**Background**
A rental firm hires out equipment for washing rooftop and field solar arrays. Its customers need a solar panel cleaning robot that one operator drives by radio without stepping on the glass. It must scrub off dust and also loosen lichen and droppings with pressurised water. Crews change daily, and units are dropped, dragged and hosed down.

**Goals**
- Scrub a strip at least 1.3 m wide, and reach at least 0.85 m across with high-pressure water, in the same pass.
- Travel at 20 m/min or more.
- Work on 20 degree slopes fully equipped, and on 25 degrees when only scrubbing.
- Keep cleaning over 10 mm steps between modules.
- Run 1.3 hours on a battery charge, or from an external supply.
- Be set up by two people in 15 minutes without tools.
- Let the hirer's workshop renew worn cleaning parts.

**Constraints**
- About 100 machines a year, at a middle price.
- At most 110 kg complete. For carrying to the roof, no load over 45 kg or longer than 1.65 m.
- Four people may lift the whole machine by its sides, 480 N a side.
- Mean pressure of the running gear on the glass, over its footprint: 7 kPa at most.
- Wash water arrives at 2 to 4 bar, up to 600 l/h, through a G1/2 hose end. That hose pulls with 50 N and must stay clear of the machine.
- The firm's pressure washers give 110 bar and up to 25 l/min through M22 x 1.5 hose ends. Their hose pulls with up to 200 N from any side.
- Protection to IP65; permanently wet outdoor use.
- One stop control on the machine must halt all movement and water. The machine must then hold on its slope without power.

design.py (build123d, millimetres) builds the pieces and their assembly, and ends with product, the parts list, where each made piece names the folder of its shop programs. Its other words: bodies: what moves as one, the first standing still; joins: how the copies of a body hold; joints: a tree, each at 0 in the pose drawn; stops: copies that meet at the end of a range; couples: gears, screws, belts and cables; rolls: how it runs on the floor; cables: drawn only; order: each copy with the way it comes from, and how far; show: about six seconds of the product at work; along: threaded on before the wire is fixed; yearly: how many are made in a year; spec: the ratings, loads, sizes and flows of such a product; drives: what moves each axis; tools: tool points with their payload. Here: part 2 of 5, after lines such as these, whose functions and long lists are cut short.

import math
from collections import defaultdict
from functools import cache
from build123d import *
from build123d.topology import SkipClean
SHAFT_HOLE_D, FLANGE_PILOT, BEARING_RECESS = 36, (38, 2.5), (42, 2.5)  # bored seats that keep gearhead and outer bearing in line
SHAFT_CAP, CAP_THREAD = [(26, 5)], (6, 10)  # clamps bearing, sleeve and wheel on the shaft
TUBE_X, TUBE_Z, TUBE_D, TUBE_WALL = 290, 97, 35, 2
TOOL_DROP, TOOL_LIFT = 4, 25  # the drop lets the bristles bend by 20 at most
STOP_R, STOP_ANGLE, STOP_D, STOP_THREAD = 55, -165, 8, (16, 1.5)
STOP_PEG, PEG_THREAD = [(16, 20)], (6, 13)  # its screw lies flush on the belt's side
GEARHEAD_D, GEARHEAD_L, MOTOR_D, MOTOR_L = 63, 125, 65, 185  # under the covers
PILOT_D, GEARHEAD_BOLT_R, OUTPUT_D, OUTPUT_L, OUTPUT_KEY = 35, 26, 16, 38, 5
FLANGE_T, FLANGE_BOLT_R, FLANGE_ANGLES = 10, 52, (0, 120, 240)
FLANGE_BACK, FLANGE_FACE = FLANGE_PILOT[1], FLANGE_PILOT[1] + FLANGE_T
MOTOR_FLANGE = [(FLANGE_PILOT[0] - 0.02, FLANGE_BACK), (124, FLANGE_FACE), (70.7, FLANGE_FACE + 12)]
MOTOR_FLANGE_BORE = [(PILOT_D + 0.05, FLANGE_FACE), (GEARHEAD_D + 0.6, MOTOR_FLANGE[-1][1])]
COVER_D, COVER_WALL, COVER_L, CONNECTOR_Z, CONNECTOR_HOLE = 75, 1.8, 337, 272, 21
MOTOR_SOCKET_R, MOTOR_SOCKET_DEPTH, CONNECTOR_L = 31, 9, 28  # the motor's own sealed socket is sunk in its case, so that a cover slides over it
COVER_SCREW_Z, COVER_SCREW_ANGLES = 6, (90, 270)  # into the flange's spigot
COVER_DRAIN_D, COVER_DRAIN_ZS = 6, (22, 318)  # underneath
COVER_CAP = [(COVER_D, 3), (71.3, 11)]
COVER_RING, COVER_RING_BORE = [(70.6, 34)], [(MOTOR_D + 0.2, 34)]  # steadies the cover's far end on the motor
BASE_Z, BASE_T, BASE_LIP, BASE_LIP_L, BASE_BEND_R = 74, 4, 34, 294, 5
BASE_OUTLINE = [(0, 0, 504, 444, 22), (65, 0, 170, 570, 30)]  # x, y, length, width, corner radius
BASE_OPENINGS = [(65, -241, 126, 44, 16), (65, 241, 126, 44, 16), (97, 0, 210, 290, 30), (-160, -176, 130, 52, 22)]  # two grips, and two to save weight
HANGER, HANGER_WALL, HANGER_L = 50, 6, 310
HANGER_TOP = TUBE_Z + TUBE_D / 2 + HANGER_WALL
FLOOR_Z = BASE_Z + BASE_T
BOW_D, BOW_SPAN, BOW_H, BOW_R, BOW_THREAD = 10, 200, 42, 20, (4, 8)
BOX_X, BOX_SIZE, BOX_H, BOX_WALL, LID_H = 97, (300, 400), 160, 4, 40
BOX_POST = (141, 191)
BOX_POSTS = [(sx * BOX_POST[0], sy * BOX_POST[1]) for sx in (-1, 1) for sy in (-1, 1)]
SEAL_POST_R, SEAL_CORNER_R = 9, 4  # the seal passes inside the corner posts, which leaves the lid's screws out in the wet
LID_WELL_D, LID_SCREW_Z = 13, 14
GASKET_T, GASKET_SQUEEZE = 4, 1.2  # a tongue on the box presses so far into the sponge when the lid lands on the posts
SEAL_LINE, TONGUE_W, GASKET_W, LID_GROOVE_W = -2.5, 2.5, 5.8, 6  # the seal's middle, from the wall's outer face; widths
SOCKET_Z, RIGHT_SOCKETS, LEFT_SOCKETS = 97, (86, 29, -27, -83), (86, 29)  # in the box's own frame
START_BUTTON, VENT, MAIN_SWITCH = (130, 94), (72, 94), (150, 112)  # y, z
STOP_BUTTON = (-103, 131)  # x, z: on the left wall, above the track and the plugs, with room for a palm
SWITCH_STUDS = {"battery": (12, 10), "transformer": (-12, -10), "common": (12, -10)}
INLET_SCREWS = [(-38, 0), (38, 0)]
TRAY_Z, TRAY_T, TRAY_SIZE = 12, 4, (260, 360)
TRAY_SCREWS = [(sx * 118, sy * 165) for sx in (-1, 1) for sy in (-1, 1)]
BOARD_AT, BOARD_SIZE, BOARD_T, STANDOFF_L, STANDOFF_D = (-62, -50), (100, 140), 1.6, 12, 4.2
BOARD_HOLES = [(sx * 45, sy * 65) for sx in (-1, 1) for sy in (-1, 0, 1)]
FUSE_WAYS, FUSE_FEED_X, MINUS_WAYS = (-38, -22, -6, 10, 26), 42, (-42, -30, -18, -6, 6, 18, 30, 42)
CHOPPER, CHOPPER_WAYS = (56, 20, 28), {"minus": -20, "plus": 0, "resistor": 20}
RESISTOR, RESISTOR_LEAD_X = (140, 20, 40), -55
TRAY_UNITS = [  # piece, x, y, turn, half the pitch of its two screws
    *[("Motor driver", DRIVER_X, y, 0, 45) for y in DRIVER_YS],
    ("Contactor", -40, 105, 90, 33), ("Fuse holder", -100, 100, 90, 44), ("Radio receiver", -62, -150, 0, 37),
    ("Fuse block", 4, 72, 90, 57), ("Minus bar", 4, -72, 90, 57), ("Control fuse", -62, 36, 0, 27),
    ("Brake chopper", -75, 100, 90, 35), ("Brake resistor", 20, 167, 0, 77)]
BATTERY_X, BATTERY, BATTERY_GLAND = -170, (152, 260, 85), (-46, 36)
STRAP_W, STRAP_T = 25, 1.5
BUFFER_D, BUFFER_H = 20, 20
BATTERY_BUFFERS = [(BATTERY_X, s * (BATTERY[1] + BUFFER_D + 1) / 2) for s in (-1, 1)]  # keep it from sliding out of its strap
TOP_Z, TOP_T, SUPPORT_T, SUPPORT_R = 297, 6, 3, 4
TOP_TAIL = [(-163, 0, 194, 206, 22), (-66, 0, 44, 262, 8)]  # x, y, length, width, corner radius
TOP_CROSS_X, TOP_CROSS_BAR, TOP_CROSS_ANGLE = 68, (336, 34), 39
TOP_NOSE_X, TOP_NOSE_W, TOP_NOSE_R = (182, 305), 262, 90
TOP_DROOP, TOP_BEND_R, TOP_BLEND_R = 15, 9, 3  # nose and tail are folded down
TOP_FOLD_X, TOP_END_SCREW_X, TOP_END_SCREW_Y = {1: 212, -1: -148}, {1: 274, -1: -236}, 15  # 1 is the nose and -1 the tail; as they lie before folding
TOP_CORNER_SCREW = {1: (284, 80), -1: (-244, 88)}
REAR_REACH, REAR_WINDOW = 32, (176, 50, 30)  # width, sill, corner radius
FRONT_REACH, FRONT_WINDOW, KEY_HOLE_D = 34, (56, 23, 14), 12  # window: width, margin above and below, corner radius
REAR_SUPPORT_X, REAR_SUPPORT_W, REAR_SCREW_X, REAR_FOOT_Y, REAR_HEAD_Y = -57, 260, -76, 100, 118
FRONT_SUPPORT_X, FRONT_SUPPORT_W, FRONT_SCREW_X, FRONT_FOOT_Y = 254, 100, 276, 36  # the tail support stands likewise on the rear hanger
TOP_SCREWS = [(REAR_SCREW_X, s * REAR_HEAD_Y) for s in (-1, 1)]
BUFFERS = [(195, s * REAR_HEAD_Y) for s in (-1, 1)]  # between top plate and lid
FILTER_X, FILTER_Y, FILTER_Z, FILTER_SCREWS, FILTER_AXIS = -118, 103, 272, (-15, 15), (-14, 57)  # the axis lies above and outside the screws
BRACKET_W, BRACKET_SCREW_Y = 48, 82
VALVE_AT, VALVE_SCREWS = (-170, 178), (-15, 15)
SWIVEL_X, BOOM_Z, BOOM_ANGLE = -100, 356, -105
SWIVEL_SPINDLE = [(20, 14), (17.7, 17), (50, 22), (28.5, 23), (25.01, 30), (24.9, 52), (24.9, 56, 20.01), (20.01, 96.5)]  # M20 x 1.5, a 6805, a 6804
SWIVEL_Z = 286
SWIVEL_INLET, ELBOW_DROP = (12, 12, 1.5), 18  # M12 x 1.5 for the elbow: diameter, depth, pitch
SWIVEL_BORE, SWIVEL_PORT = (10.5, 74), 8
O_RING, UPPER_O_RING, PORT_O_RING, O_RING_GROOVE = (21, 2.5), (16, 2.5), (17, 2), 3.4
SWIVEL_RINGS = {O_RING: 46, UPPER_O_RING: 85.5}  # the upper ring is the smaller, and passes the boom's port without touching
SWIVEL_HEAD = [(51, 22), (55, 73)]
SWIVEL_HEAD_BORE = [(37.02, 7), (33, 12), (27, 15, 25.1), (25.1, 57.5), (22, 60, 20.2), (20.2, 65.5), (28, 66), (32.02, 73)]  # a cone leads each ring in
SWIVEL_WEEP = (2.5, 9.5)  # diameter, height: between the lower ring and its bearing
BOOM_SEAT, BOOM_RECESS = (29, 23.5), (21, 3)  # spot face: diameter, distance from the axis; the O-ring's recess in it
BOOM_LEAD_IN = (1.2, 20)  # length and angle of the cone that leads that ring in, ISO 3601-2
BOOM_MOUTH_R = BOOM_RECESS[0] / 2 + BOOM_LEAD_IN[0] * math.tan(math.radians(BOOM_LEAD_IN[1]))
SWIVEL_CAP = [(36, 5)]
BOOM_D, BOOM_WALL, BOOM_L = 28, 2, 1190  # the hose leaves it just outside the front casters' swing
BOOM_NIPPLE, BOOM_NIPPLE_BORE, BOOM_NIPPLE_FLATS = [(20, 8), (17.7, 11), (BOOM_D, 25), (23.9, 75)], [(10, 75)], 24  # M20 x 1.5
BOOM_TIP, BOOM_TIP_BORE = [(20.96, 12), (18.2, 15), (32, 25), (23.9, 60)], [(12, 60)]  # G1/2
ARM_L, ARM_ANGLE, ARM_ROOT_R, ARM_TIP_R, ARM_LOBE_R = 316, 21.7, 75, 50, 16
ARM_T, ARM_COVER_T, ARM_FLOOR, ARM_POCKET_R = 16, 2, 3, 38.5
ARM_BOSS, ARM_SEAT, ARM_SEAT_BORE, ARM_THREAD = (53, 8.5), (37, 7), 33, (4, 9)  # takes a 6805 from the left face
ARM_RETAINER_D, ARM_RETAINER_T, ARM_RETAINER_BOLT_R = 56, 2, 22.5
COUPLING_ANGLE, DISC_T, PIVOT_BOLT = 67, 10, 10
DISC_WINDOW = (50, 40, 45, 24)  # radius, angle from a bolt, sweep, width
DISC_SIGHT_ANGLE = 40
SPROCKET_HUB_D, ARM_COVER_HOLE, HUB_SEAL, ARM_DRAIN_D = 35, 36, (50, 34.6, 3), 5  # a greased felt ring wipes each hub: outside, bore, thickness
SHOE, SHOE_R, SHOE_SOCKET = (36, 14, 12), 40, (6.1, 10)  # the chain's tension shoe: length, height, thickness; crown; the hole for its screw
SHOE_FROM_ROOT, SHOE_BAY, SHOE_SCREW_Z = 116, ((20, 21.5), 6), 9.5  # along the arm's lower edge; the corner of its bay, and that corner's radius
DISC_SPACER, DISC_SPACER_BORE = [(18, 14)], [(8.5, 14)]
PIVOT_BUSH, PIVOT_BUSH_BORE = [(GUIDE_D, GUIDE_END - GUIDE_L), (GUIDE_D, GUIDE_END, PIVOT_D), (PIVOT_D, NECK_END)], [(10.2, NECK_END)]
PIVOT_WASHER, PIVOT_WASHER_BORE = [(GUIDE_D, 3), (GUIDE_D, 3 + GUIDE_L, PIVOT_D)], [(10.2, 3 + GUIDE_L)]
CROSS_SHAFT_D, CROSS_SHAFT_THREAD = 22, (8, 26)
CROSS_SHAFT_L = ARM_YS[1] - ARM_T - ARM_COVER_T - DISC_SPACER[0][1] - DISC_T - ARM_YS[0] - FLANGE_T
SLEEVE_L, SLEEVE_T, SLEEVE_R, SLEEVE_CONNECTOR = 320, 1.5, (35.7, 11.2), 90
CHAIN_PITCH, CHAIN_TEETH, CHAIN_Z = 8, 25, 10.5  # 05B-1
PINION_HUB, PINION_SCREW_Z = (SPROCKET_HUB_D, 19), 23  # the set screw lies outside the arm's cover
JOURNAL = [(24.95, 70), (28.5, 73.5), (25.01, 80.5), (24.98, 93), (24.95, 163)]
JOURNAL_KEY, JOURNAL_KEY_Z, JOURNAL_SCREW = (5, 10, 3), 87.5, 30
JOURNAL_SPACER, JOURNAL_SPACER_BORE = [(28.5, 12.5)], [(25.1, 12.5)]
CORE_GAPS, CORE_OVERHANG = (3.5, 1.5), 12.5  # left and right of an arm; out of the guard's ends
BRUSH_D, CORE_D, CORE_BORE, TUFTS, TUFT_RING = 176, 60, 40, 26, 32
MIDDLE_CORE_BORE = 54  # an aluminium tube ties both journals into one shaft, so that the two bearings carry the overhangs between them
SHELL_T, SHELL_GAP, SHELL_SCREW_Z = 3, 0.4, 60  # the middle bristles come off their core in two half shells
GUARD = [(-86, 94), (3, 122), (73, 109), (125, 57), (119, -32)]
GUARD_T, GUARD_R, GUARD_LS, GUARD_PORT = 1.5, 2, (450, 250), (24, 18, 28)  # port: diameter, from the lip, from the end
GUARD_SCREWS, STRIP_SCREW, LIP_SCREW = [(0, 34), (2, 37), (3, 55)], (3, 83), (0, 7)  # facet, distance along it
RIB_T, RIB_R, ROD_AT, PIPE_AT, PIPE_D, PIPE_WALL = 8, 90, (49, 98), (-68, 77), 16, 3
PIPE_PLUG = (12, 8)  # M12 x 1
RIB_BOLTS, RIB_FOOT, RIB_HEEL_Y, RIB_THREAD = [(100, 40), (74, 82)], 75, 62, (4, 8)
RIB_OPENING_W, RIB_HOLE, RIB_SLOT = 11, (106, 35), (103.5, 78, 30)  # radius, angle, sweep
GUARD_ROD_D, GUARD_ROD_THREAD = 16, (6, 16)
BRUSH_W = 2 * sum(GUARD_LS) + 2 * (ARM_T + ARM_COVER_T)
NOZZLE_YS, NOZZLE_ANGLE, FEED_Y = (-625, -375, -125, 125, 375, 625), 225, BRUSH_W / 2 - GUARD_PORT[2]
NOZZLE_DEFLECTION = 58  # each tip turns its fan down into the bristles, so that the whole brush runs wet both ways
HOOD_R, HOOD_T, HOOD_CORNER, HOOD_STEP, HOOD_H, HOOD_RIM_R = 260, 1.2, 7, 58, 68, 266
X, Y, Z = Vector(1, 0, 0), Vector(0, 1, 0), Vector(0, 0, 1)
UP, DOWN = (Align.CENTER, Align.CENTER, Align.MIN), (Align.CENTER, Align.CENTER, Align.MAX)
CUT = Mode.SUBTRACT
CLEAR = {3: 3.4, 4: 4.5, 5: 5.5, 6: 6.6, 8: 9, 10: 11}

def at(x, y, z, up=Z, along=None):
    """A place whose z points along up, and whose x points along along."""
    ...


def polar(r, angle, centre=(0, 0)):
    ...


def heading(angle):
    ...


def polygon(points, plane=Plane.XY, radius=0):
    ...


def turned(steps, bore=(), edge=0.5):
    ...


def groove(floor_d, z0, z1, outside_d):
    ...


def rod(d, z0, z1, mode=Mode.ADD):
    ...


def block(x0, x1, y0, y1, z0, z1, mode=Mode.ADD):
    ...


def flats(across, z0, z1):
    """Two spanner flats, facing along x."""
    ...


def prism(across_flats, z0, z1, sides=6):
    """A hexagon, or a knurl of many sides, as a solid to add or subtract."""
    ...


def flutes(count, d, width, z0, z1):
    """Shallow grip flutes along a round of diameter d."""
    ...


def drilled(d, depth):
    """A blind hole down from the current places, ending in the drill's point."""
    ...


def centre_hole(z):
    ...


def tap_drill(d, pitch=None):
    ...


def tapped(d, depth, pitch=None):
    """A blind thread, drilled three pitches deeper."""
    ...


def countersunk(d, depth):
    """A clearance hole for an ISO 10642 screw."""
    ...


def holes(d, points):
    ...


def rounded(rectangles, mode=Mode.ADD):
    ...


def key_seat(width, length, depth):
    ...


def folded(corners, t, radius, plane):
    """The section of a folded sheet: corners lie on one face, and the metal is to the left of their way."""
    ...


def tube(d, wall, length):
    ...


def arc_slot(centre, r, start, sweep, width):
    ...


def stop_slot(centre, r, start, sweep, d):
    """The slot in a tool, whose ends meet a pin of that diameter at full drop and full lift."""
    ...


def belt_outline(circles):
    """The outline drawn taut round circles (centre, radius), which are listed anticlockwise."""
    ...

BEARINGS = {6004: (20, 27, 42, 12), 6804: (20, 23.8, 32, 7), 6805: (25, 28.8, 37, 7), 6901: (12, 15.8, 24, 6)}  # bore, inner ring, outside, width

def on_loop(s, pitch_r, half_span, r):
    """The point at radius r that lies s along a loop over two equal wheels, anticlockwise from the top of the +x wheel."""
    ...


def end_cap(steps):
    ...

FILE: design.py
@cache
def make_stop_peg():
    with BuildPart() as part:
        turned(STOP_PEG)
        with Locations(at(0, 0, 0, -Z)):
            tapped(*PEG_THREAD)
    return part.part


# ---------------------------------------------------------------- gearmotors: the gearhead's face is at z = 0, its shaft points to -z
GEARHEAD_BOLTS = [polar(GEARHEAD_BOLT_R, 45 + 90 * k) for k in range(4)]
MOTOR_SOCKET = at(MOTOR_SOCKET_R, 0, CONNECTOR_Z, X)


def round_cover(r, z, angles=COVER_SCREW_ANGLES):
    return [at(*polar(r, a), z, heading(a)) for a in angles]


@cache
def make_gearhead():
    with BuildPart() as part:
        turned([(GEARHEAD_D, 42), (GEARHEAD_D - 3, 46), (GEARHEAD_D, 98), (GEARHEAD_D - 7, 112), (GEARHEAD_D, GEARHEAD_L)])
        rod(PILOT_D, -3, 0)
        rod(OUTPUT_D + 0.06, -3, 20, CUT)
        rod(40.1, 20, 30.1, CUT)
        with Locations(*GEARHEAD_BOLTS):
            rod(5, 0, 14, CUT)
    return part.part


@cache
def make_motor():
    with BuildPart() as part:
        with Locations((0, 0, GEARHEAD_L)):
            add(prism(MOTOR_D, 0, MOTOR_L - 55, 12))
        rod(MOTOR_D, GEARHEAD_L + MOTOR_L - 55, GEARHEAD_L + MOTOR_L)
        with Locations(MOTOR_SOCKET):
            rod(CONNECTOR_HOLE, 0, MOTOR_D, CUT)
            rod(16, -MOTOR_SOCKET_DEPTH, 0, CUT)  # M16 x 1.5
    return part.part


@cache
def make_output_shaft():
    with BuildPart() as part:
        rod(OUTPUT_D - 0.02, -OUTPUT_L, 21)
        rod(40, 20.05, 30.05)
        with Locations(at(OUTPUT_D / 2 + 2, 0, -OUTPUT_L / 2 - 3, X, Z)):
            add(key_seat(OUTPUT_KEY - 0.02, 28, 5))
    return part.part


@cache
def make_motor_connector():
    """The lead's plug. Only its knurled ring turns; it passes freely through the cover, and seals on the motor."""
    with BuildPart() as part:
        rod(16, 2 - MOTOR_SOCKET_DEPTH, 0)
        turned([(17, 22), (13, CONNECTOR_L)], [(9, CONNECTOR_L)])
        add(prism(19.5, 0, 16, 12))
    return part.part


@cache
def make_motor_flange():
    with BuildPart() as part:
        turned(MOTOR_FLANGE, MOTOR_FLANGE_BORE)
        with PolarLocations(FLANGE_BOLT_R, len(FLANGE_ANGLES)):
            Hole(CLEAR[8] / 2)
        with Locations(*[at(x, y, FLANGE_BACK, -Z) for x, y in GEARHEAD_BOLTS]):
            countersunk(5, FLANGE_T)
        with Locations(*round_cover(MOTOR_FLANGE[-1][0] / 2, FLANGE_FACE + COVER_SCREW_Z)):
            rod(4, -5, 0, CUT)  # M4
    return part.part


@cache
def make_motor_cover():
    with BuildPart() as part:
        add(tube(COVER_D, COVER_WALL, COVER_L))
        with Locations(at(COVER_D / 2, 0, CONNECTOR_Z, X)):
            rod(CONNECTOR_HOLE, -6, 0, CUT)
        with Locations(*round_cover(COVER_D / 2, COVER_SCREW_Z)):
            rod(CLEAR[4], -6, 0, CUT)
        with Locations(*[at(0, -COVER_D / 2, z, -Y) for z in COVER_DRAIN_ZS]):
            rod(COVER_DRAIN_D, -6, 0, CUT)
    return part.part


@cache
def make_cover_ring():
    (outside, length), = COVER_RING
    with BuildPart() as part:
        turned(COVER_RING, COVER_RING_BORE)
        with Locations(at(0, 0, length / 2, X)):
            rod(CONNECTOR_HOLE, 0, outside, CUT)
    return part.part


@cache
def make_cover_cap():
    with BuildPart() as part:
        turned(COVER_CAP, edge=1)
    return part.part


# ---------------------------------------------------------------- central unit
@cache
def make_base_plate():
    lip = TUBE_X - HANGER / 2
    with BuildPart() as part:
        extrude(folded([(-lip, BASE_LIP), (-lip, 0), (lip, 0), (lip, BASE_LIP)], BASE_T, BASE_BEND_R, Plane.XZ), BASE_LIP_L / 2, both=True)
        with BuildSketch():
            rounded(BASE_OUTLINE)
        extrude(amount=BASE_T)
        with BuildSketch():
            rounded(BASE_OPENINGS)
            with Locations(*[(BATTERY_X + s * (BATTERY[0] + STRAP_T) / 2, 0) for s in (-1, 1)]):
                Rectangle(BASE_T + 1, STRAP_W + 3)
            with Locations(*[(BOX_X + x, y) for x, y in BOX_POSTS]):
                Circle(CLEAR[6] / 2)
            with Locations(*[(REAR_SCREW_X, s * REAR_FOOT_Y) for s in (-1, 1)], *BATTERY_BUFFERS):
                Circle(CLEAR[5] / 2)
            with Locations(*[(VALVE_AT[0] + x, VALVE_AT[1]) for x in VALVE_SCREWS]):
                Circle(CLEAR[4] / 2)
        extrude(amount=BASE_T, mode=CUT)
    return part.part


HANGER_LEG = [(HANGER / 2, 0), (HANGER / 2, -HANGER), (HANGER / 2 - HANGER_WALL, -HANGER), (HANGER / 2 - HANGER_WALL, -HANGER_WALL)]
HANGER_SECTION = [*[(-x, z) for x, z in HANGER_LEG], *HANGER_LEG[::-1]]
BOW_SCREWS = [at(0, s * BOW_SPAN / 2, -HANGER_WALL, -Z) for s in (-1, 1)]
HANGER_LOCK = at(HANGER / 2, 0, TUBE_Z - HANGER_TOP, X, Z)  # a plunger here springs into the cross tube


@cache
def make_hanger():
    """A channel that hangs over a cross tube. Its back is at z = 0, and +x is outward."""
    with BuildPart() as part:
        extrude(polygon(HANGER_SECTION, Plane.XZ), HANGER_L / 2, both=True)
        with Locations(*BOW_SCREWS):
            countersunk(4, HANGER_WALL)
        with Locations(*[(FRONT_SCREW_X - TUBE_X, s * FRONT_FOOT_Y) for s in (-1, 1)]):
            rod(5, -HANGER_WALL, 0, CUT)  # M5
        with Locations(HANGER_LOCK):
            rod(STOP_THREAD[0], -HANGER_WALL, 0, CUT)  # M16 x 1.5
    return part.part


@cache
def make_carry_bow():
    top = BOW_H - BOW_D / 2
    with BuildPart() as part:
        with BuildLine(Plane.XZ):
            FilletPolyline((-BOW_SPAN / 2, 0), (-BOW_SPAN / 2, top), (BOW_SPAN / 2, top), (BOW_SPAN / 2, 0), radius=BOW_R)
        with BuildSketch(), Locations((-BOW_SPAN / 2, 0)):
            Circle(BOW_D / 2)
        sweep()
        with Locations(*[at(s * BOW_SPAN / 2, 0, 0, -Z) for s in (-1, 1)]):
            tapped(*BOW_THREAD)
    return part.part


def rim(z0, z1, grow=0):
    """The enclosure's outline, grown or shrunk, as a solid."""
    with BuildPart() as part:
        with BuildSketch(Plane.XY.offset(z0)):
            RectangleRounded(BOX_SIZE[0] + 2 * grow, BOX_SIZE[1] + 2 * grow, 13 + grow)
        extrude(amount=z1 - z0)
    return part.part


def inside_posts(z0, z1, grow):
    """The enclosure's outline, grown or shrunk, with a notch for each corner post, as a solid."""
    post_r, corner_r = SEAL_POST_R + SEAL_LINE - grow, max(1, SEAL_CORNER_R - SEAL_LINE + grow)
    with BuildPart() as part:
        with BuildSketch(Plane.XY.offset(z0)) as face:
            Rectangle(BOX_SIZE[0] + 2 * grow, 2 * (BOX_POST[1] - post_r))
            Rectangle(2 * (BOX_POST[0] - post_r), BOX_SIZE[1] + 2 * grow)
            corners = face.vertices().sort_by_distance((0, 0, 0))
            for k, corner in enumerate(corners):
                fillet(face.vertices().sort_by_distance(corner)[0], post_r if k < len(BOX_POSTS) else corner_r)
        extrude(amount=z1 - z0)
    return part.part


def seal_band(z0, z1, width):
    """A band of that width along the lid's seal."""
    return inside_posts(z0, z1, SEAL_LINE + width / 2) - inside_posts(z0, z1, SEAL_LINE - width / 2)


HALF_X, HALF_Y = BOX_SIZE[0] / 2, BOX_SIZE[1] / 2
SOCKETS = [*[at(x, -HALF_Y, SOCKET_Z, -Y, -Z) for x in RIGHT_SOCKETS], *[at(x, HALF_Y, SOCKET_Z, Y, -Z) for x in LEFT_SOCKETS]]
SOCKET_USES = ("right drive", "second brush", "outlet", "brush", "left drive", "valve")
INLETS = [at(-HALF_X, -158, 100, -X, -Z), at(-55, HALF_Y, 75, Y, -X)]  # battery, transformer
START_AT, VENT_AT, SWITCH_AT = at(HALF_X, *START_BUTTON, X), at(HALF_X, *VENT, X), at(-HALF_X, *MAIN_SWITCH, -X, -Y)
STOP_AT = at(STOP_BUTTON[0], HALF_Y, STOP_BUTTON[1], Y)


@cache
def make_enclosure():
    with BuildPart() as part:
        add(rim(0, BOX_H))
        add(rim(BOX_H - 9, BOX_H, 2))
        with Locations(*[(HALF_X, y) for y in (-168, -70, -58, 20, 168)]):
            block(-1, 2, -2, 2, 6, BOX_H - 9)
        add(inside_posts(BOX_WALL, BOX_H, -BOX_WALL), mode=CUT)
        add(seal_band(BOX_H, BOX_H + GASKET_SQUEEZE, TONGUE_W))
        with Locations(*BOX_POSTS):
            rod(6, 0, 16, CUT)
            rod(6, BOX_H - 18, BOX_H, CUT)
        with Locations(*TRAY_SCREWS):
            rod(12, BOX_WALL, TRAY_Z)
            rod(5, BOX_WALL, TRAY_Z, CUT)
        with Locations(*SOCKETS, VENT_AT):
            rod(20.4, -BOX_WALL, 0, CUT)
        with Locations(START_AT, STOP_AT, SWITCH_AT):
            rod(22.4, -BOX_WALL, 0, CUT)
        with Locations(*INLETS):
            block(-24, 24, -15, 15, -BOX_WALL, 0, CUT)
            with Locations(*INLET_SCREWS):
                rod(CLEAR[5], -BOX_WALL, 0, CUT)
    return part.part


@cache
def make_enclosure_lid():
    room = inside_posts(0, LID_H - BOX_WALL, -BOX_WALL - 3)
    with BuildPart() as part:
        add(rim(0, LID_H, 2))
        chamfer(part.edges().group_by(Axis.Z)[-1], 10)
        add(room & rim(0, LID_H - 12), mode=CUT)
        add(room & rim(0, LID_H, -11), mode=CUT)
        with Locations(*BOX_POSTS):
            rod(CLEAR[6], 0, LID_H, CUT)
            rod(LID_WELL_D, LID_SCREW_Z, LID_H, CUT)
        add(seal_band(0, GASKET_T, LID_GROOVE_W), mode=CUT)
    return part.part


@cache
def make_lid_gasket():
    """Soft closed-cell EPDM sponge. It takes 0.1 N a mm of rim, which bows the lid by 0.2 between its screws."""
    with BuildPart() as part:
        add(seal_band(0, GASKET_T, GASKET_W))
    return part.part


def tray_screws(x, y, turn, half_pitch):
    return [polar(half_pitch, turn + a, (x, y)) for a in (0, 180)]


STANDOFFS = [(BOARD_AT[0] + x, BOARD_AT[1] + y) for x, y in BOARD_HOLES]


@cache
def make_mounting_tray():
    with BuildPart() as part:
        with BuildSketch():
            RectangleRounded(*TRAY_SIZE, 8)
            holes(CLEAR[5], TRAY_SCREWS)
            holes(STANDOFF_D, STANDOFFS)
            holes(4, [p for _, *where in TRAY_UNITS for p in tray_screws(*where)])  # M4
        extrude(amount=TRAY_T)
    return part.part


@cache
def make_standoff():
    return tube(STANDOFF_D, (STANDOFF_D - 3) / 2, STANDOFF_L)


@cache
def make_controller_board():
    with BuildPart() as part:
        with BuildSketch():
            Rectangle(*BOARD_SIZE)
            holes(3.2, BOARD_HOLES)
        extrude(amount=BOARD_T)
    return part.part


def flanged_case(length, width, height):
    """A case with an ear and an M4 clearance hole at each end."""
    Box(length + 24, width, 3, align=UP)
    Box(length, width, height, align=UP)
    with Locations((-length / 2 - 7, 0), (length / 2 + 7, 0)):
        Hole(CLEAR[4] / 2)


@cache
def make_motor_driver():
    with BuildPart() as part:
        flanged_case(76, 70, 30)
        with GridLocations(0, 8, 1, 8):
            block(-20, 20, -2, 2, 20, 30, CUT)
        with Locations((-30, 0), (30, 0)):
            block(-6, 6, -30, 30, 30, 40)  # terminal strips
    return part.part


@cache
def make_contactor():
    with BuildPart() as part:
        flanged_case(52, 46, 58)
        with Locations((-14, 0), (14, 0)):
            rod(8, 58, 70)  # main studs
    return part.part


@cache
def make_fuse_holder():
    with BuildPart() as part:
        flanged_case(74, 26, 24)
        with Locations((-25, 0), (25, 0)):
            rod(8, 24, 32)
    return part.part


@cache
def make_fuse_block():
    with BuildPart() as part:
        flanged_case(100, 26, 22)
        with Locations((FUSE_FEED_X, 0)):
            rod(8, 22, 30)
        with Locations(*[(x, 0) for x in FUSE_WAYS]):
            block(-2.5, 2.5, -1, 12, 22, 30)  # blade fuses
            with Locations((0, -7)):
                rod(7, 22, 30)
    return part.part


@cache
def make_minus_bar():
    with BuildPart() as part:
        flanged_case(100, 20, 12)
        with Locations(*[(x, 0) for x in MINUS_WAYS]):
            rod(8, 12, 18)
    return part.part


@cache
def make_control_fuse():
    with BuildPart() as part:
        flanged_case(40, 18, 20)
        with Locations((-14, 0), (14, 0)):
            rod(6, 20, 26)
    return part.part


@cache
def make_brake_chopper():
    with BuildPart() as part:
        flanged_case(*CHOPPER)
        with Locations(*[(x, 0, CHOPPER[2]) for x in CHOPPER_WAYS.values()]):
            block(-6, 6, -6, 6, 0, 8)  # terminals
    return part.part


@cache
def make_brake_resistor():
    """It gives its heat to the tray: a descent of 10 m warms both by 2 K."""
    with BuildPart() as part:
        flanged_case(*RESISTOR)
        with Locations((RESISTOR_LEAD_X, 0, RESISTOR[2])):
            block(-6, 6, -6, 6, 0, 8)  # terminals
    return part.part


@cache
def make_radio_receiver():
    with BuildPart() as part:
        flanged_case(60, 32, 20)
        with Locations((20, 0)):
            rod(8, 20, 100)  # aerial
    return part.part


def locking_lever(half_x, half_y, seat):
    """A socket's spring lever, closed over the two pins of a hood that sits at z = seat."""
    for s in (-1, 1):
        with Locations((0, s * (half_y + 0.7))):
            block(-half_x - 3, 5, -0.5, 0.5, 6, seat + 10)
    with Locations(at(0, 0, 9, Y)):
        rod(5, -half_y - 2, half_y + 2)
    block(-half_x - 3, -half_x - 2, -half_y - 1, half_y + 1, 12, seat)
    with Locations(at(0, half_y, seat + 5, Y), at(0, -half_y, seat + 5, -Y)):
        rod(4.2, 0, 2, CUT)


def locking_pins(half_y):
    with Locations(at(0, 0, 5, Y)):
        rod(4, -half_y - 0.7, half_y + 0.7)


@cache
def make_standard_socket():
    with BuildPart() as part:
        rod(20, -12, 0)
        block(-14, 14, -14, 14, 0, 24)
        block(-10, 10, -10, 10, 12, 24, CUT)
        locking_lever(14, 14, 24)
    return part.part


@cache
def make_socket_cap():
    with BuildPart() as part:
        block(-10, 10, -10, 10, -8, 0)
        block(-13.5, 13.5, -13.5, 13.5, 0, 13)
        chamfer(part.edges().group_by(Axis.Z)[-1], 3)
        locking_pins(14)
    return part.part


@cache
def make_angled_plug():
    with BuildPart() as part:
        block(-10, 10, -10, 10, -8, 0)
        block(-13.5, 13.5, -13.5, 13.5, 0, 46)
        chamfer(part.edges().group_by(Axis.Z)[-1].sort_by(Axis.X)[0], 12)
        with Locations(at(13.5, 0, 31, X)):
            add(prism(22, 0, 12))
            rod(17, 12, 24)
        locking_pins(14)
    return part.part


@cache
def make_power_socket():
    with BuildPart() as part:
        block(-44, 44, -21.5, 21.5, 0, 5)
        block(-29, 29, -21.5, 21.5, 5, 28)
        block(-23, 23, -14, 14, -12, 0)
        block(-24, 24, -16, 16, 14, 28, CUT)
        locking_lever(29, 21.5, 28)
        with Locations(*INLET_SCREWS):
            Hole(CLEAR[5] / 2)
    return part.part


@cache
def make_power_plug():
    with BuildPart() as part:
        block(-24, 24, -16, 16, -10, 0)
        block(-30, 30, -21, 21, 0, 44)
        chamfer(part.edges().group_by(Axis.Z)[-1], 6)
        with GridLocations(0, 6, 1, 5):
            block(-22, 22, -1, 1, 44, 45.5)  # ribs
        locking_pins(21.5)
        with Locations(at(30, 0, 20, X)):
            add(prism(24, 0, 10))
            rod(22, 10, 22)
    return part.part


@cache
def make_power_cap():
    with BuildPart() as part:
        block(-24, 24, -16, 16, -10, 0)
        block(-30, 30, -21, 21, 0, 30)
        chamfer(part.edges().group_by(Axis.Z)[-1], 6)
        locking_pins(21.5)
    return part.part


@cache
def make_start_button():
    with BuildPart() as part:
        rod(22, -30, 0)
        turned([(29, 12), (21, 15)], edge=1.5)
    return part.part


@cache
def make_stop_button():
    with BuildPart() as part:
        rod(22, -40, 0)
        turned([(30, 22), (20, 34), (40, 48)], edge=3)
    return part.part


@cache
def make_main_switch():
    with BuildPart() as part:
        rod(48, -30, -BOX_WALL)
        rod(22, -BOX_WALL, 8)  # M22 x 1.5
        rod(8, 8, 20)
        with Locations(*SWITCH_STUDS.values()):
            rod(8, -38, -30)
    return part.part


@cache
def make_switch_knob():
    with BuildPart() as part:
        rod(34, 9, 14)
        block(-5, 5, -16, 16, 14, 30)
        chamfer(part.edges().group_by(Axis.Z)[-1], 2)
        rod(8, 9, 20, CUT)
    return part.part


@cache
def make_vent():
    with BuildPart() as part:
        rod(20, -12, 0)
        turned([(54, 6), (42, 9)], edge=1.5)
    return part.part


@cache
def make_battery():
    with BuildPart() as part:
        Box(*BATTERY, align=UP)
        fillet(part.edges().filter_by(Axis.Z), 8)
        with Locations(at(BATTERY_GLAND[0], -BATTERY[1] / 2, BATTERY_GLAND[1], -Y)):
            rod(24, 0, 8)
    return part.part


@cache
def make_battery_strap():
    with BuildPart() as part:
        half = BATTERY[0] / 2
        block(-half - STRAP_T, half + STRAP_T, -STRAP_W / 2, STRAP_W / 2, -BASE_T - STRAP_T, BATTERY[2] + STRAP_T)
        block(-half, half, -STRAP_W, STRAP_W, -BASE_T, BATTERY[2], CUT)
    return part.part


@cache
def make_rear_support():
    """Two legs on one foot, drawn with the flanges toward +x."""
    height, reach, screw = TOP_Z - FLOOR_Z, REAR_REACH, REAR_SUPPORT_X - REAR_SCREW_X
    width, sill, corner = REAR_WINDOW
    with BuildPart() as part:
        extrude(folded([(reach, height), (0, height), (0, 0), (reach, 0)], SUPPORT_T, SUPPORT_R, Plane.XZ), REAR_SUPPORT_W / 2, both=True)
        with BuildSketch(Plane.YZ), Locations((0, height)):
            RectangleRounded(width, 2 * (height - sill), corner)
        extrude(amount=reach, mode=CUT)
        for y, z in ((REAR_FOOT_Y, 0), (REAR_HEAD_Y, height - SUPPORT_T)):
            with Locations((screw, -y, z), (screw, y, z)):
                rod(CLEAR[5], 0, SUPPORT_T, CUT)
    return part.part

@cache
def make_filter_bracket():
    """Drawn at its y and z in the robot."""
    with BuildPart() as part:
        extrude(folded([(FILTER_Y, FILTER_Z - 14), (FILTER_Y, TOP_Z), (BRACKET_SCREW_Y - 12, TOP_Z)], SUPPORT_T, SUPPORT_R, Plane.YZ), BRACKET_W / 2, both=True)
        with Locations(*[spot for x in FILTER_SCREWS for spot in (at(x, BRACKET_SCREW_Y, TOP_Z), at(x, FILTER_Y, FILTER_Z, Y))]):
            rod(CLEAR[5], -SUPPORT_T, 0, CUT)
    return part.part


@cache
def make_buffer():
    with BuildPart() as part:
        rod(BUFFER_D, -BUFFER_H, 0)
        rod(5, -8, 0, CUT)
    return part.part


def top_fold(end):
    """Turns the top plate's nose or tail down about its fold."""
    axis = Pos(TOP_FOLD_X[end], 0, -TOP_BEND_R)
    return axis * Rot(0, end * TOP_DROOP, 0) * axis.inverse()


def on_top(end, x, y):
    """A pair of places on the upper face of the nose or the tail."""
    return [top_fold(end) * Pos(x, s * y, TOP_T) for s in (-1, 1)]


TOP_END_SCREWS = {end: on_top(end, x, TOP_END_SCREW_Y) for end, x in TOP_END_SCREW_X.items()}
TOP_CORNER_SCREWS = [spot for end, p in TOP_CORNER_SCREW.items() for spot in on_top(end, *p)]
SUPPORT_AT = {end: Rot(0, 0, 90 - 90 * end) * Pos(FRONT_SUPPORT_X, 0, HANGER_TOP) for end in (1, -1)}
SUPPORT_FEET = [Pos(FRONT_SCREW_X - FRONT_SUPPORT_X, s * FRONT_FOOT_Y, SUPPORT_T) for s in (-1, 1)]


def end_support(end):
    """A leg from a hanger to the top plate's nose or tail. Its foot points outward, along +x; its head points ahead."""
    width, margin, corner = FRONT_WINDOW
    droop = math.radians(TOP_DROOP)
    crease = abs(TOP_FOLD_X[end]) + TOP_BEND_R * math.tan(droop / 2)
    height = TOP_Z - HANGER_TOP - (FRONT_SUPPORT_X - crease) * math.tan(droop) - (SUPPORT_T / math.cos(droop) if end < 0 else 0)
    section = [polar(end * FRONT_REACH, -TOP_DROOP, (0, height)), (0, height), (0, 0), (FRONT_REACH, 0)]
    with BuildPart() as part:
        extrude(folded(section, SUPPORT_T, SUPPORT_R, Plane.XZ), FRONT_SUPPORT_W / 2, both=True)
        with BuildSketch(Plane.YZ), Locations((0, height / 2)):
            RectangleRounded(width, height - 2 * margin, corner)
        extrude(amount=SUPPORT_T, mode=CUT)
        with Locations(*SUPPORT_FEET):
            rod(CLEAR[5], -SUPPORT_T, 0, CUT)
        with Locations(*[SUPPORT_AT[end].inverse() * Pos(0, 0, TOP_Z) * spot for spot in TOP_END_SCREWS[end]]):
            rod(CLEAR[6], -TOP_T - 2 * SUPPORT_T, 0, CUT)
        if end > 0:  # the key reaches the foot's screws through the head
            with Locations(*[Pos(x, y, height - x * math.tan(droop)) * Rot(0, TOP_DROOP, 0) for x, y, _ in (foot.position for foot in SUPPORT_FEET)]):
                Cylinder(KEY_HOLE_D / 2, 4 * SUPPORT_T, mode=CUT)
    return part.part


@cache
def make_front_support():
    return end_support(1)


@cache
def make_tail_support():
    """With the rear support, on the swivel's other side, it takes the moment of a boom that trails fore or aft."""
    return end_support(-1)


def top_blank():
    back, tip = TOP_NOSE_X
    with BuildPart() as part:
        with BuildSketch() as face:
            with Locations((back, 0)):
                Rectangle(tip - back, TOP_NOSE_W, align=(Align.MIN, Align.CENTER))
            fillet(face.vertices().group_by(Axis.X)[-1], TOP_NOSE_R)
            rounded(TOP_TAIL)
            with Locations((TOP_CROSS_X, 0)):
                Rectangle(*TOP_CROSS_BAR, rotation=TOP_CROSS_ANGLE)
                Rectangle(*TOP_CROSS_BAR, rotation=-TOP_CROSS_ANGLE)
            fillet(face.vertices().filter_by(lambda root: REAR_SUPPORT_X < root.X < back + 1 and abs(root.Y) < REAR_HEAD_Y), TOP_BLEND_R)
            holes(CLEAR[5], [*TOP_SCREWS, *BUFFERS, *[(FILTER_X + x, BRACKET_SCREW_Y) for x in FILTER_SCREWS]])
            holes(SWIVEL_SPINDLE[0][0] + 0.3, [(SWIVEL_X, 0)])
        extrude(amount=TOP_T)
    return part.part


@cache
def make_top_plate():
    blank = top_blank()
    with BuildPart() as part:
        add(blank)
        for end, half in ((1, TOP_NOSE_W / 2), (-1, TOP_TAIL[0][3] / 2)):
            x = TOP_FOLD_X[end]
            fold = Plane((x, 0, 0), z_dir=end * X)
            split(bisect_by=fold, keep=Keep.BOTTOM)
            revolve(polygon([(-half, 0), (half, 0), (half, TOP_T), (-half, TOP_T)], Plane.YZ.offset(x)), Axis((x, 0, -TOP_BEND_R), end * Y), TOP_DROOP)
            add(top_fold(end) * blank.split(fold, Keep.TOP))
            with Locations(*TOP_END_SCREWS[end]):
                countersunk(6, TOP_T + 1)
        with Locations(*TOP_CORNER_SCREWS):
            rod(4, -TOP_T - 1, 1, CUT)  # M4
    return part.part


FILTER_MIDDLE = Pos(26, *FILTER_AXIS)
FILTER_PORTS = [FILTER_MIDDLE * spot for spot in (at(0, 40, 0, Y), at(0, 30, 52, (0, 3, 4)), at(0, 0, 52))]  # inlet, to the hoods, to the brush


@cache
def make_filter_head():
    """Its mounting face is at z = 0, and the bowl points to -x."""
    with BuildPart() as part:
        block(-22, 22, -13, 13, 0, 32)
        with Locations(at(-22, *FILTER_AXIS, X)):
            rod(77, 0, 20)
            flutes(16, 77, 10, 0, 20)
            rod(66, 20, 28)
            rod(44, 28, 62)
            rod(34, 62, 76)
            rod(13, 68, 76, CUT)
            rod(42, 0, 12, CUT)  # M42 x 2
        with Locations(FILTER_MIDDLE):
            rod(34, -24, 40)
        with Locations(*FILTER_PORTS):
            rod(16, -32, 0)
        with Locations(*[(x, 0) for x in FILTER_SCREWS]):
            rod(5, 0, 12, CUT)
    return part.part


@cache
def make_filter_bowl():
    with BuildPart() as part:
        turned([(42, 10), (56, 94), (44, 108)], [(36, 90)], 2)
    return part.part


@cache
def make_water_valve():
    with BuildPart() as part:
        block(-24, 24, -15, 15, 0, 28)
        with Locations(at(0, 0, 15, X)):
            rod(18, -42, 42)
        block(-16, 16, -18, 18, 28, 66)
        with Locations(*[(x, 0) for x in VALVE_SCREWS]):
            rod(4, 0, 8, CUT)
    return part.part


@cache
def make_swivel_spindle():
    with BuildPart() as part:
        turned(SWIVEL_SPINDLE)
        for (floor, _), z in SWIVEL_RINGS.items():
            groove(floor, z - O_RING_GROOVE / 2, z + O_RING_GROOVE / 2, BOOM_D)
        with Locations(at(0, 0, 0, -Z)):
            drilled(*SWIVEL_BORE)
            rod(SWIVEL_INLET[0], -SWIVEL_INLET[1], 0, CUT)
        with Locations((0, 0, SWIVEL_SPINDLE[-1][1])):
            tapped(*CAP_THREAD)
        with Locations(at(0, 0, BOOM_Z - SWIVEL_Z, X)):
            Hole(SWIVEL_PORT / 2)
    return part.part


HEAD_Z = SWIVEL_Z + SWIVEL_SPINDLE[3][1]
BOOM_PORT = at(BOOM_SEAT[1], 0, BOOM_Z - HEAD_Z, X)


@cache
def make_swivel_head():
    with BuildPart() as part:
        turned(SWIVEL_HEAD, SWIVEL_HEAD_BORE, 1)
        with Locations(BOOM_PORT):
            rod(BOOM_SEAT[0], 0, BOOM_D, CUT)
            rod(BOOM_RECESS[0], -BOOM_RECESS[1], 0, CUT)
            Cone(BOOM_RECESS[0] / 2, BOOM_MOUTH_R, BOOM_LEAD_IN[0], align=DOWN, mode=CUT)
            rod(BOOM_NIPPLE[0][0], -BOOM_SEAT[1], 0, CUT)  # M20 x 1.5
        with Locations(at(0, 0, SWIVEL_WEEP[1], -X)):
            rod(SWIVEL_WEEP[0], 0, SWIVEL_HEAD[0][0], CUT)
    return part.part


@cache
def make_swivel_cap():
    return end_cap(SWIVEL_CAP)


@cache
def make_o_ring(bore, cord):
    with BuildPart() as part:
        Torus((bore + cord) / 2, cord / 2)
    return part.part


@cache
def make_swivel_elbow():
    with BuildPart() as part:
        rod(12, -9, 0)
        add(prism(17, 0, 27))
        with Locations(at(0, 0, ELBOW_DROP, X)):
            rod(15, 0, 28)
            rod(8, 0, 28, CUT)
        rod(8, -9, 22, CUT)
    return part.part


@cache
def make_boom_nipple():
    with BuildPart() as part:
        turned(BOOM_NIPPLE, BOOM_NIPPLE_BORE)
        flats(BOOM_NIPPLE_FLATS, BOOM_NIPPLE[1][1], BOOM_NIPPLE[2][1])
    return part.part


@cache
def make_boom_tube():
    return tube(BOOM_D, BOOM_WALL, BOOM_L)


@cache
def make_boom_tip():
    with BuildPart() as part:
        turned(BOOM_TIP, BOOM_TIP_BORE)
    return part.part


@cache
def make_hose_coupling():
    with BuildPart() as part:
        turned([(30, 24), (22, 32), (16, 52)], [(BOOM_TIP[0][0], 15), (9, 52)], 1)
        flutes(10, 30, 5, 0, 24)
    return part.part


# ---------------------------------------------------------------- brush module
BRUSH_AT = polar(-ARM_L, ARM_ANGLE)
COUPLING_BOLTS = [polar(FLANGE_BOLT_R, COUPLING_ANGLE + a) for a in FLANGE_ANGLES]
ARM_RETAINER_BOLTS = [polar(ARM_RETAINER_BOLT_R, a) for a in FLANGE_ANGLES]
SPROCKET_R = CHAIN_TEETH * CHAIN_PITCH / math.tau
ARM_TAPER = math.degrees(math.asin((ARM_ROOT_R - ARM_TIP_R) / ARM_L))
UNDER_ARM = Rot(0, 0, ARM_ANGLE - ARM_TAPER) * Pos(-SHOE_FROM_ROOT, -ARM_ROOT_R)  # on the lower edge, at the tension screw; y points into the arm
SHOE_TOP = ((ARM_ROOT_R * math.cos(math.radians(ARM_TAPER)) - SHOE_FROM_ROOT * math.sin(math.radians(ARM_TAPER)) - SPROCKET_R - 3.5 - SHOE_R)
            / math.cos(math.radians(ARM_TAPER)) + SHOE_R)  # where the shoe just meets a chain without slack


def under_arm(x, y):
    return tuple((UNDER_ARM * Pos(x, y)).position)[:2]


ARM_COVER_SCREWS = [*[polar(44.5, a, BRUSH_AT) for a in (115, 200, 290)], polar(-140, ARM_ANGLE - 21), under_arm(50, 10), under_arm(-60, 7)]


def from_brush(p):
    return BRUSH_AT[0] + p[0], BRUSH_AT[1] + p[1]


def arm_face():
    with BuildSketch() as face:
        add(belt_outline([((0, 0), ARM_ROOT_R), (from_brush(ROD_AT), ARM_LOBE_R), (BRUSH_AT, ARM_TIP_R)]))
        holes(CLEAR[8], COUPLING_BOLTS)
        holes(CLEAR[6], map(from_brush, RIB_BOLTS))
        holes(GUARD_ROD_D + 0.5, [from_brush(ROD_AT)])
    return face.sketch


def chain_room():
    with BuildSketch() as room:
        add(belt_outline([((0, 0), ARM_POCKET_R), (BRUSH_AT, ARM_POCKET_R), (under_arm(*SHOE_BAY[0]), SHOE_BAY[1])]))
        holes(18, [COUPLING_BOLTS[1], from_brush(RIB_BOLTS[0])])
    return room.sketch


@cache
def make_carrier_arm():
    with BuildPart() as part:
        extrude(arm_face(), ARM_T)
        extrude(Pos(0, 0, ARM_FLOOR) * chain_room(), ARM_T, mode=CUT)
        rod(FLANGE_PILOT[0], 0, ARM_T, CUT)
        with Locations(UNDER_ARM * at(0, 0, SHOE_SCREW_Z, Y)):
            rod(6, 0, SHOE_TOP, CUT)  # M6
        with Locations(at(*BRUSH_AT, SHOE_SCREW_Z, -Y)):
            rod(ARM_DRAIN_D, ARM_POCKET_R - 1, ARM_TIP_R, CUT)
        with Locations(BRUSH_AT):
            rod(ARM_BOSS[0], ARM_FLOOR, ARM_BOSS[1])
            rod(ARM_SEAT[0], 0, ARM_SEAT[1], CUT)
            rod(ARM_SEAT_BORE, 0, ARM_T, CUT)
            with Locations(*ARM_RETAINER_BOLTS):
                rod(3, 0, ARM_T, CUT)  # M3
        with Locations(*[(x, y, ARM_T) for x, y in ARM_COVER_SCREWS]):
            tapped(*ARM_THREAD)
    return part.part


@cache
def make_arm_cover():
    with BuildPart() as part:
        with BuildSketch():
            add(arm_face())
            holes(ARM_COVER_HOLE, [(0, 0), BRUSH_AT])
            holes(CLEAR[4], ARM_COVER_SCREWS)
        extrude(amount=ARM_COVER_T)
    return part.part


@cache
def make_hub_seal():
    outside, bore, t = HUB_SEAL
    return tube(outside, (outside - bore) / 2, t)


def shoe_face():
    length, height, _ = SHOE
    with BuildSketch() as face:
        Rectangle(length, height + 1, align=(Align.CENTER, Align.MIN))
        with Locations((0, height - SHOE_R)):
            Circle(SHOE_R, mode=Mode.INTERSECT)
        fillet(face.vertices().filter_by(lambda corner: abs(corner.X) > 1), 3)
    return face.sketch


@cache
def make_chain_shoe():
    """Its screw lifts the chain's lower strand by up to 32, which takes up nearly one link. The strand keeps it on the screw."""
    with BuildPart() as part:
        extrude(shoe_face(), SHOE[2])
        with Locations(at(0, 0, SHOE[2] / 2, -Y)):
            drilled(*SHOE_SOCKET)
    return part.part


@cache
def make_arm_plug():
    with BuildPart() as part:
        turned([(FLANGE_PILOT[0] + 6, 4), (FLANGE_PILOT[0] + 0.04, 4 + ARM_FLOOR)])
        rod(FLANGE_PILOT[0] - 4, 2, 4 + ARM_FLOOR, CUT)
    return part.part


@cache
def make_arm_retainer():
    with BuildPart() as part:
        add(tube(ARM_RETAINER_D, (ARM_RETAINER_D - ARM_SEAT_BORE) / 2, ARM_RETAINER_T))
        with Locations(*[at(x, y, 0, -Z) for x, y in ARM_RETAINER_BOLTS]):
            countersunk(3, ARM_RETAINER_T)
    return part.part


@cache
def make_coupling_disc():
    radius, start, sweep, width = DISC_WINDOW
    with BuildPart() as part:
        with BuildSketch():
            Circle(ARM_ROOT_R)
            holes(PIVOT_BOLT, [(0, 0)])
            holes(CLEAR[8], COUPLING_BOLTS)
            add(stop_slot((0, 0), STOP_R, 180 - STOP_ANGLE - TOOL_DROP, TOOL_DROP + TOOL_LIFT, STOP_D), mode=CUT)
            holes(width, [polar(radius, DISC_SIGHT_ANGLE)])
            for a in FLANGE_ANGLES[:2]:
                add(arc_slot((0, 0), radius, COUPLING_ANGLE + a + start, sweep, width), mode=CUT)
        extrude(amount=DISC_T)
    return part.part


@cache
def make_disc_spacer():
    with BuildPart() as part:
        turned(DISC_SPACER, DISC_SPACER_BORE)
    return part.part


@cache
def make_pivot_bush():
    with BuildPart() as part:
        turned(PIVOT_BUSH, PIVOT_BUSH_BORE)
    return part.part


@cache
def make_pivot_washer():
    with BuildPart() as part:
        turned(PIVOT_WASHER, PIVOT_WASHER_BORE)
    return part.part


def tapped_bar(d, length, thread, depth):
    with BuildPart() as part:
        rod(d, 0, length)
        with Locations(at(0, 0, 0, -Z), at(0, 0, length)):
            tapped(thread, depth)
    return part.part


@cache
def make_cross_shaft():
    return tapped_bar(CROSS_SHAFT_D, CROSS_SHAFT_L, *CROSS_SHAFT_THREAD)


@cache
def make_guard_rod():
    return tapped_bar(GUARD_ROD_D, BRUSH_W, *GUARD_ROD_THREAD)


SLEEVE_FLAT = -math.degrees(math.acos((SLEEVE_R[0] - SLEEVE_R[1]) / FLANGE_BOLT_R))


@cache
def make_motor_sleeve():
    """A teardrop of sheet round motor and cross shaft, with its seam on one flat."""
    def outline(grow):
        return belt_outline([((0, 0), SLEEVE_R[0] + grow), ((FLANGE_BOLT_R, 0), SLEEVE_R[1] + grow)])

    with BuildPart() as part:
        extrude(outline(SLEEVE_T) - outline(0), SLEEVE_L)
        with Locations(Rot(0, 0, SLEEVE_FLAT)):
            block(SLEEVE_R[0] - 1, SLEEVE_R[0] + 3, 23, 23.2, 0, SLEEVE_L, CUT)
        with Locations(at(*polar(SLEEVE_R[0], SLEEVE_CONNECTOR), CONNECTOR_Z, heading(SLEEVE_CONNECTOR))):
            rod(CONNECTOR_HOLE, -3, 3, CUT)
        with Locations(*round_cover(SLEEVE_R[0], COVER_SCREW_Z)):
            rod(CLEAR[4], -3, 3, CUT)
    return part.part


def sprocket(bore, hub, z0, z1, key):
    """Drawn at its height in the arm."""
    rod(2 * SPROCKET_R + 3.5, CHAIN_Z - 1.4, CHAIN_Z + 1.4)
    for r, d in ((SPROCKET_R, 5.2), (SPROCKET_R + 2, 6.6)):
        with PolarLocations(r, CHAIN_TEETH):
            rod(d, 0, ARM_T, CUT)
    rod(hub, z0, z1)
    rod(bore, -ARM_T, 2 * ARM_T, CUT)
    block(0, bore / 2 + 2.3, -key / 2, key / 2, -ARM_T, 2 * ARM_T, CUT)


@cache
def make_motor_sprocket():
    with BuildPart() as part:
        sprocket(OUTPUT_D, PINION_HUB[0], CHAIN_Z - 1.4, CHAIN_Z - 1.4 + PINION_HUB[1], OUTPUT_KEY)
        with Locations(at(0, 0, PINION_SCREW_Z, Y)):
            rod(5, 0, PINION_HUB[0], CUT)  # M5
    return part.part


@cache
def make_brush_sprocket():
    with BuildPart() as part:
        rod(JOURNAL_SPACER[0][0], ARM_SEAT[1], CHAIN_Z)
        sprocket(25, SPROCKET_HUB_D, CHAIN_Z - 1.4, ARM_SEAT[1] + JOURNAL_SPACER[0][1], JOURNAL_KEY[0])
    return part.part


@cache
def make_chain():
    with BuildPart() as part:
        with BuildSketch(Plane.XY.offset(1.6), Plane.XY.offset(-4)):
            SlotCenterToCenter(ARM_L, 2 * SPROCKET_R + 7)
            SlotCenterToCenter(ARM_L, 2 * SPROCKET_R - 7, mode=CUT)
        extrude(amount=2.4)
        with Locations(*[on_loop(k * CHAIN_PITCH, SPROCKET_R, ARM_L / 2, SPROCKET_R) for k in range(2 * ARM_L // CHAIN_PITCH + CHAIN_TEETH)]):
            Cylinder(2.5, 3.2)
    return part.part


JOURNAL_R = BEARINGS[6805][0] / 2
JOURNAL_SCREWS = (JOURNAL[0][1] - JOURNAL_SCREW, JOURNAL[3][1] + JOURNAL_SCREW)


@cache
def make_brush_journal():
    with BuildPart() as part:
        turned(JOURNAL)
        centre_hole(JOURNAL[-1][1])
        with Locations(at(JOURNAL_R, 0, JOURNAL_KEY_Z, X, Z)):
            add(key_seat(*JOURNAL_KEY), mode=CUT)
        with Locations(*[at(0, 0, z, X) for z in JOURNAL_SCREWS]):
            Hole(3)  # M6
    return part.part


@cache
def make_journal_spacer():
    with BuildPart() as part:
        turned(JOURNAL_SPACER, JOURNAL_SPACER_BORE, 0.3)
    return part.part


CORE_LS = {"Right": GUARD_LS[0] + CORE_OVERHANG - CORE_GAPS[1], "Middle": sum(GUARD_LS) - sum(CORE_GAPS), "Left": GUARD_LS[1] + CORE_OVERHANG - CORE_GAPS[0]}


def core_screws(which):
    return [JOURNAL_SCREW, CORE_LS[which] - JOURNAL_SCREW][:2 if which == "Middle" else 1]


def shell_screws(r, turn=0):
    """Where the screws of a half shell stand, at that radius."""
    return [at(*polar(r, turn), z, heading(turn)) for z in (SHELL_SCREW_Z, CORE_LS["Middle"] / 2, CORE_LS["Middle"] - SHELL_SCREW_Z)]


SHELL_THREADS = [*shell_screws(CORE_D / 2), *shell_screws(CORE_D / 2, 180)]


@cache
def make_brush_core(which):
    """A tube with a hub in each end that sits on a journal; the first is at z = 0."""
    length, hub = CORE_LS[which], JOURNAL[0][1] + 2
    bore = [(25, hub), (MIDDLE_CORE_BORE, length - hub), (25, length)] if which == "Middle" else [(25, hub), (CORE_BORE, length)]
    with BuildPart() as part:
        turned([(CORE_D, length)], bore)
        with Locations(*[at(0, 0, z, X) for z in core_screws(which)]):
            rod(CLEAR[6], 0, CORE_D, CUT)
            rod(11, 22, CORE_D, CUT)
        if which == "Middle":
            with Locations(*SHELL_THREADS):
                rod(5, -8, 0, CUT)  # M5
    return part.part


@cache
def make_bristles(which):
    length = CORE_LS[which] - 8
    rings = round(length / TUFT_RING)
    star = [polar(r, (k + f) * 360 / TUFTS) for k in range(TUFTS) for f, r in ((0, CORE_D / 2 + 6), (0.22, BRUSH_D / 2), (0.78, BRUSH_D / 2))]
    ring = extrude(polygon(star), length / rings - 2)
    with BuildPart() as part:
        rod(CORE_D + 2 * SHELL_T, 4, 4 + length)
        with Locations(*[Pos(0, 0, 5 + k * length / rings) * Rot(0, 0, k * 120 / TUFTS) for k in range(rings)]):
            add(ring)
        rod(CORE_D, 0, length + 8, CUT)
        with Locations(*[at(0, 0, z, X) for z in core_screws(which)]):
            rod(13, 0, BRUSH_D, CUT)
        if which == "Middle":
            block(-BRUSH_D, SHELL_GAP / 2, -BRUSH_D, BRUSH_D, 0, length + 8, CUT)
            with Locations(*shell_screws(CORE_D / 2 + SHELL_T)):
                rod(CLEAR[5], -2 * SHELL_T, 0, CUT)
                rod(11, 0, BRUSH_D, CUT)
    return part.part


def on_guard(facet, distance, z, lift=GUARD_T):
    """A place on the outside of the guard, with z pointing out."""
    a, b = Vector(GUARD[facet]), Vector(GUARD[facet + 1])
    along = (b - a).normalized()
    p = a + along * distance + Z.cross(along) * lift
    return at(p.X, p.Y, z, Z.cross(along), along)


def guard_screws(length):
    return [on_guard(*spot, z) for spot in GUARD_SCREWS for z in (RIB_T / 2, length - RIB_T / 2)]


def along_guard(spot, length, margin):
    """A screw near each end, and on a long guard one in the middle."""
    return [on_guard(*spot, z) for z in (margin, length - margin, length / 2)[:3 if length == GUARD_LS[0] else 2]]


def strip_screws(length):
    return along_guard(STRIP_SCREW, length, 40)


def lip_screws(length):
    return along_guard(LIP_SCREW, length, 52)


def guard(length):
    with BuildPart() as part:
        extrude(folded(GUARD, GUARD_T, GUARD_R, Plane.XY), length, dir=Z)
        with Locations(*guard_screws(length), *strip_screws(length), *lip_screws(length)):
            rod(CLEAR[4], -GUARD_T, 0, CUT)
        with Locations(*[on_guard(0, GUARD_PORT[1], z) for z in (GUARD_PORT[2], length - GUARD_PORT[2])]):
            rod(GUARD_PORT[0], -GUARD_T, 0, CUT)
    return part.part


@cache
def make_long_guard():
    return guard(GUARD_LS[0])


@cache
def make_short_guard():
    return guard(GUARD_LS[1])


@cache
def make_strip_brush(length):
    """Drawn in the guard's frame."""
    with BuildPart() as part:
        with Locations(on_guard(*STRIP_SCREW, length / 2, 0)):
            block(-6, 12, -length / 2, length / 2, -8, 0)
            block(12, 58, -length / 2, length / 2, -6.5, -1.5)
            with GridLocations(0, 12.5, 1, round(length / 12.5) - 1):
                block(14, 58, -0.6, 0.6, -7, 0, CUT)
        with Locations(*strip_screws(length)):
            rod(4, -GUARD_T - 8, -GUARD_T, CUT)
    return part.part


@cache
def make_guard_rib():
    foot = on_guard(3, RIB_FOOT, 0, 0).position
    with BuildPart() as part:
        with BuildSketch():
            add(polygon([(0, foot.Y), (foot.X, foot.Y), *GUARD[3::-1], (GUARD[0][0], RIB_HEEL_Y)], radius=3))
            Circle(RIB_R, mode=CUT)
            holes(GUARD_ROD_D + 0.3, [ROD_AT])
            holes(PIPE_D + 0.3, [PIPE_AT])
            holes(CLEAR[6], RIB_BOLTS)
            holes(RIB_OPENING_W, [polar(*RIB_HOLE)])
            add(arc_slot((0, 0), *RIB_SLOT, RIB_OPENING_W), mode=CUT)
        extrude(amount=RIB_T)
        with Locations(*[on_guard(*spot, RIB_T / 2, 0) for spot in GUARD_SCREWS]):
            tapped(*RIB_THREAD)
    return part.part


PIPE_PORTS = [*[(y, NOZZLE_ANGLE, 4) for y in NOZZLE_YS], (FEED_Y, 90, 8)]  # y, angle, diameter
PIPE_ENDS = [at(0, 0, 0, -Z), at(0, 0, BRUSH_W)]


def on_pipe(y, angle):
    return at(0, 0, BRUSH_W / 2 - y, heading(angle), Z)


@cache
def make_spray_pipe():
    with BuildPart() as part:
        add(tube(PIPE_D, PIPE_WALL, BRUSH_W))
        with Locations(*PIPE_ENDS):
            rod(PIPE_PLUG[0], -PIPE_PLUG[1] - 2, 0, CUT)
            rod(tap_drill(PIPE_PLUG[0], 1), -PIPE_PLUG[1] - 5, 0, CUT)
        for y, angle, d in PIPE_PORTS:
            with Locations(on_pipe(y, angle)):
                rod(d, 0, PIPE_D, CUT)
    return part.part


def saddle(stem_d, stem_l, bore):
    """A saddle on the spray pipe, which runs along x, with a stem along z."""
    with Locations(at(0, 0, 0, X)):
        rod(PIPE_D + 3, -14, 14)
    rod(stem_d, 0, stem_l)
    with Locations(at(0, 0, 0, X)):
        rod(PIPE_D, -15, 15, CUT)
    block(-15, 15, -7.6, 7.6, -PIPE_D, 0, CUT)
    rod(bore, 0, stem_l, CUT)


@cache
def make_nozzle_saddle():
    with BuildPart() as part:
        saddle(14, 31, 4)
    return part.part


@cache
def make_nozzle_cap():
    """The nut and the deflector tip that it clamps. The brush lies toward -y."""
    with BuildPart() as part:
        add(prism(19, 24, 36, 8))
        rod(14, 24, 31, CUT)  # M14 x 1.5
        rod(7, 36, 40)
        rod(2, 24, 38.5, CUT)
        with Locations(Pos(0, 0, 36.5) * Rot(NOZZLE_DEFLECTION, 0, 0)):
            block(-4, 4, -0.5, 0.5, 0, 6, CUT)
    return part.part


@cache
def make_feed_saddle():
    with BuildPart() as part:
        saddle(14, 40, 8)
    return part.part


@cache
def make_pipe_plug():
    with BuildPart() as part:
        rod(PIPE_PLUG[0], -PIPE_PLUG[1], 0)
        turned([(20, 4)])
        add(prism(6, 0.5, 4), mode=CUT)
    return part.part


# ---------------------------------------------------------------- hood module
def hood_line(grow):
    """The hood's section, grow outside its inner face: deck, corner, wall, stepped rim."""
    wall, step = HOOD_R - HOOD_T, (HOOD_RIM_R - HOOD_R) / 2
    inner, outer = step + HOOD_T / 2 - grow, step - HOOD_T / 2 + grow
    with BuildLine() as line:
        Line((0, grow - HOOD_T), (wall - HOOD_CORNER, grow - HOOD_T))
        CenterArc((wall - HOOD_CORNER, -HOOD_T - HOOD_CORNER), HOOD_CORNER + grow, 0, 90)
        Line((wall + grow, -HOOD_T - HOOD_CORNER), (wall + grow, -HOOD_STEP))
        CenterArc((wall + grow + inner, -HOOD_STEP), inner, 180, 90)
        CenterArc((wall + grow + inner, -HOOD_STEP - 2 * step), outer, 0, 90)
        Line((wall + grow + 2 * step, -HOOD_STEP - 2 * step), (wall + grow + 2 * step, -HOOD_H))
    return line.line


def on_wall(angle, z, r=HOOD_R):
    return at(*polar(r, angle), z, heading(angle), Z)
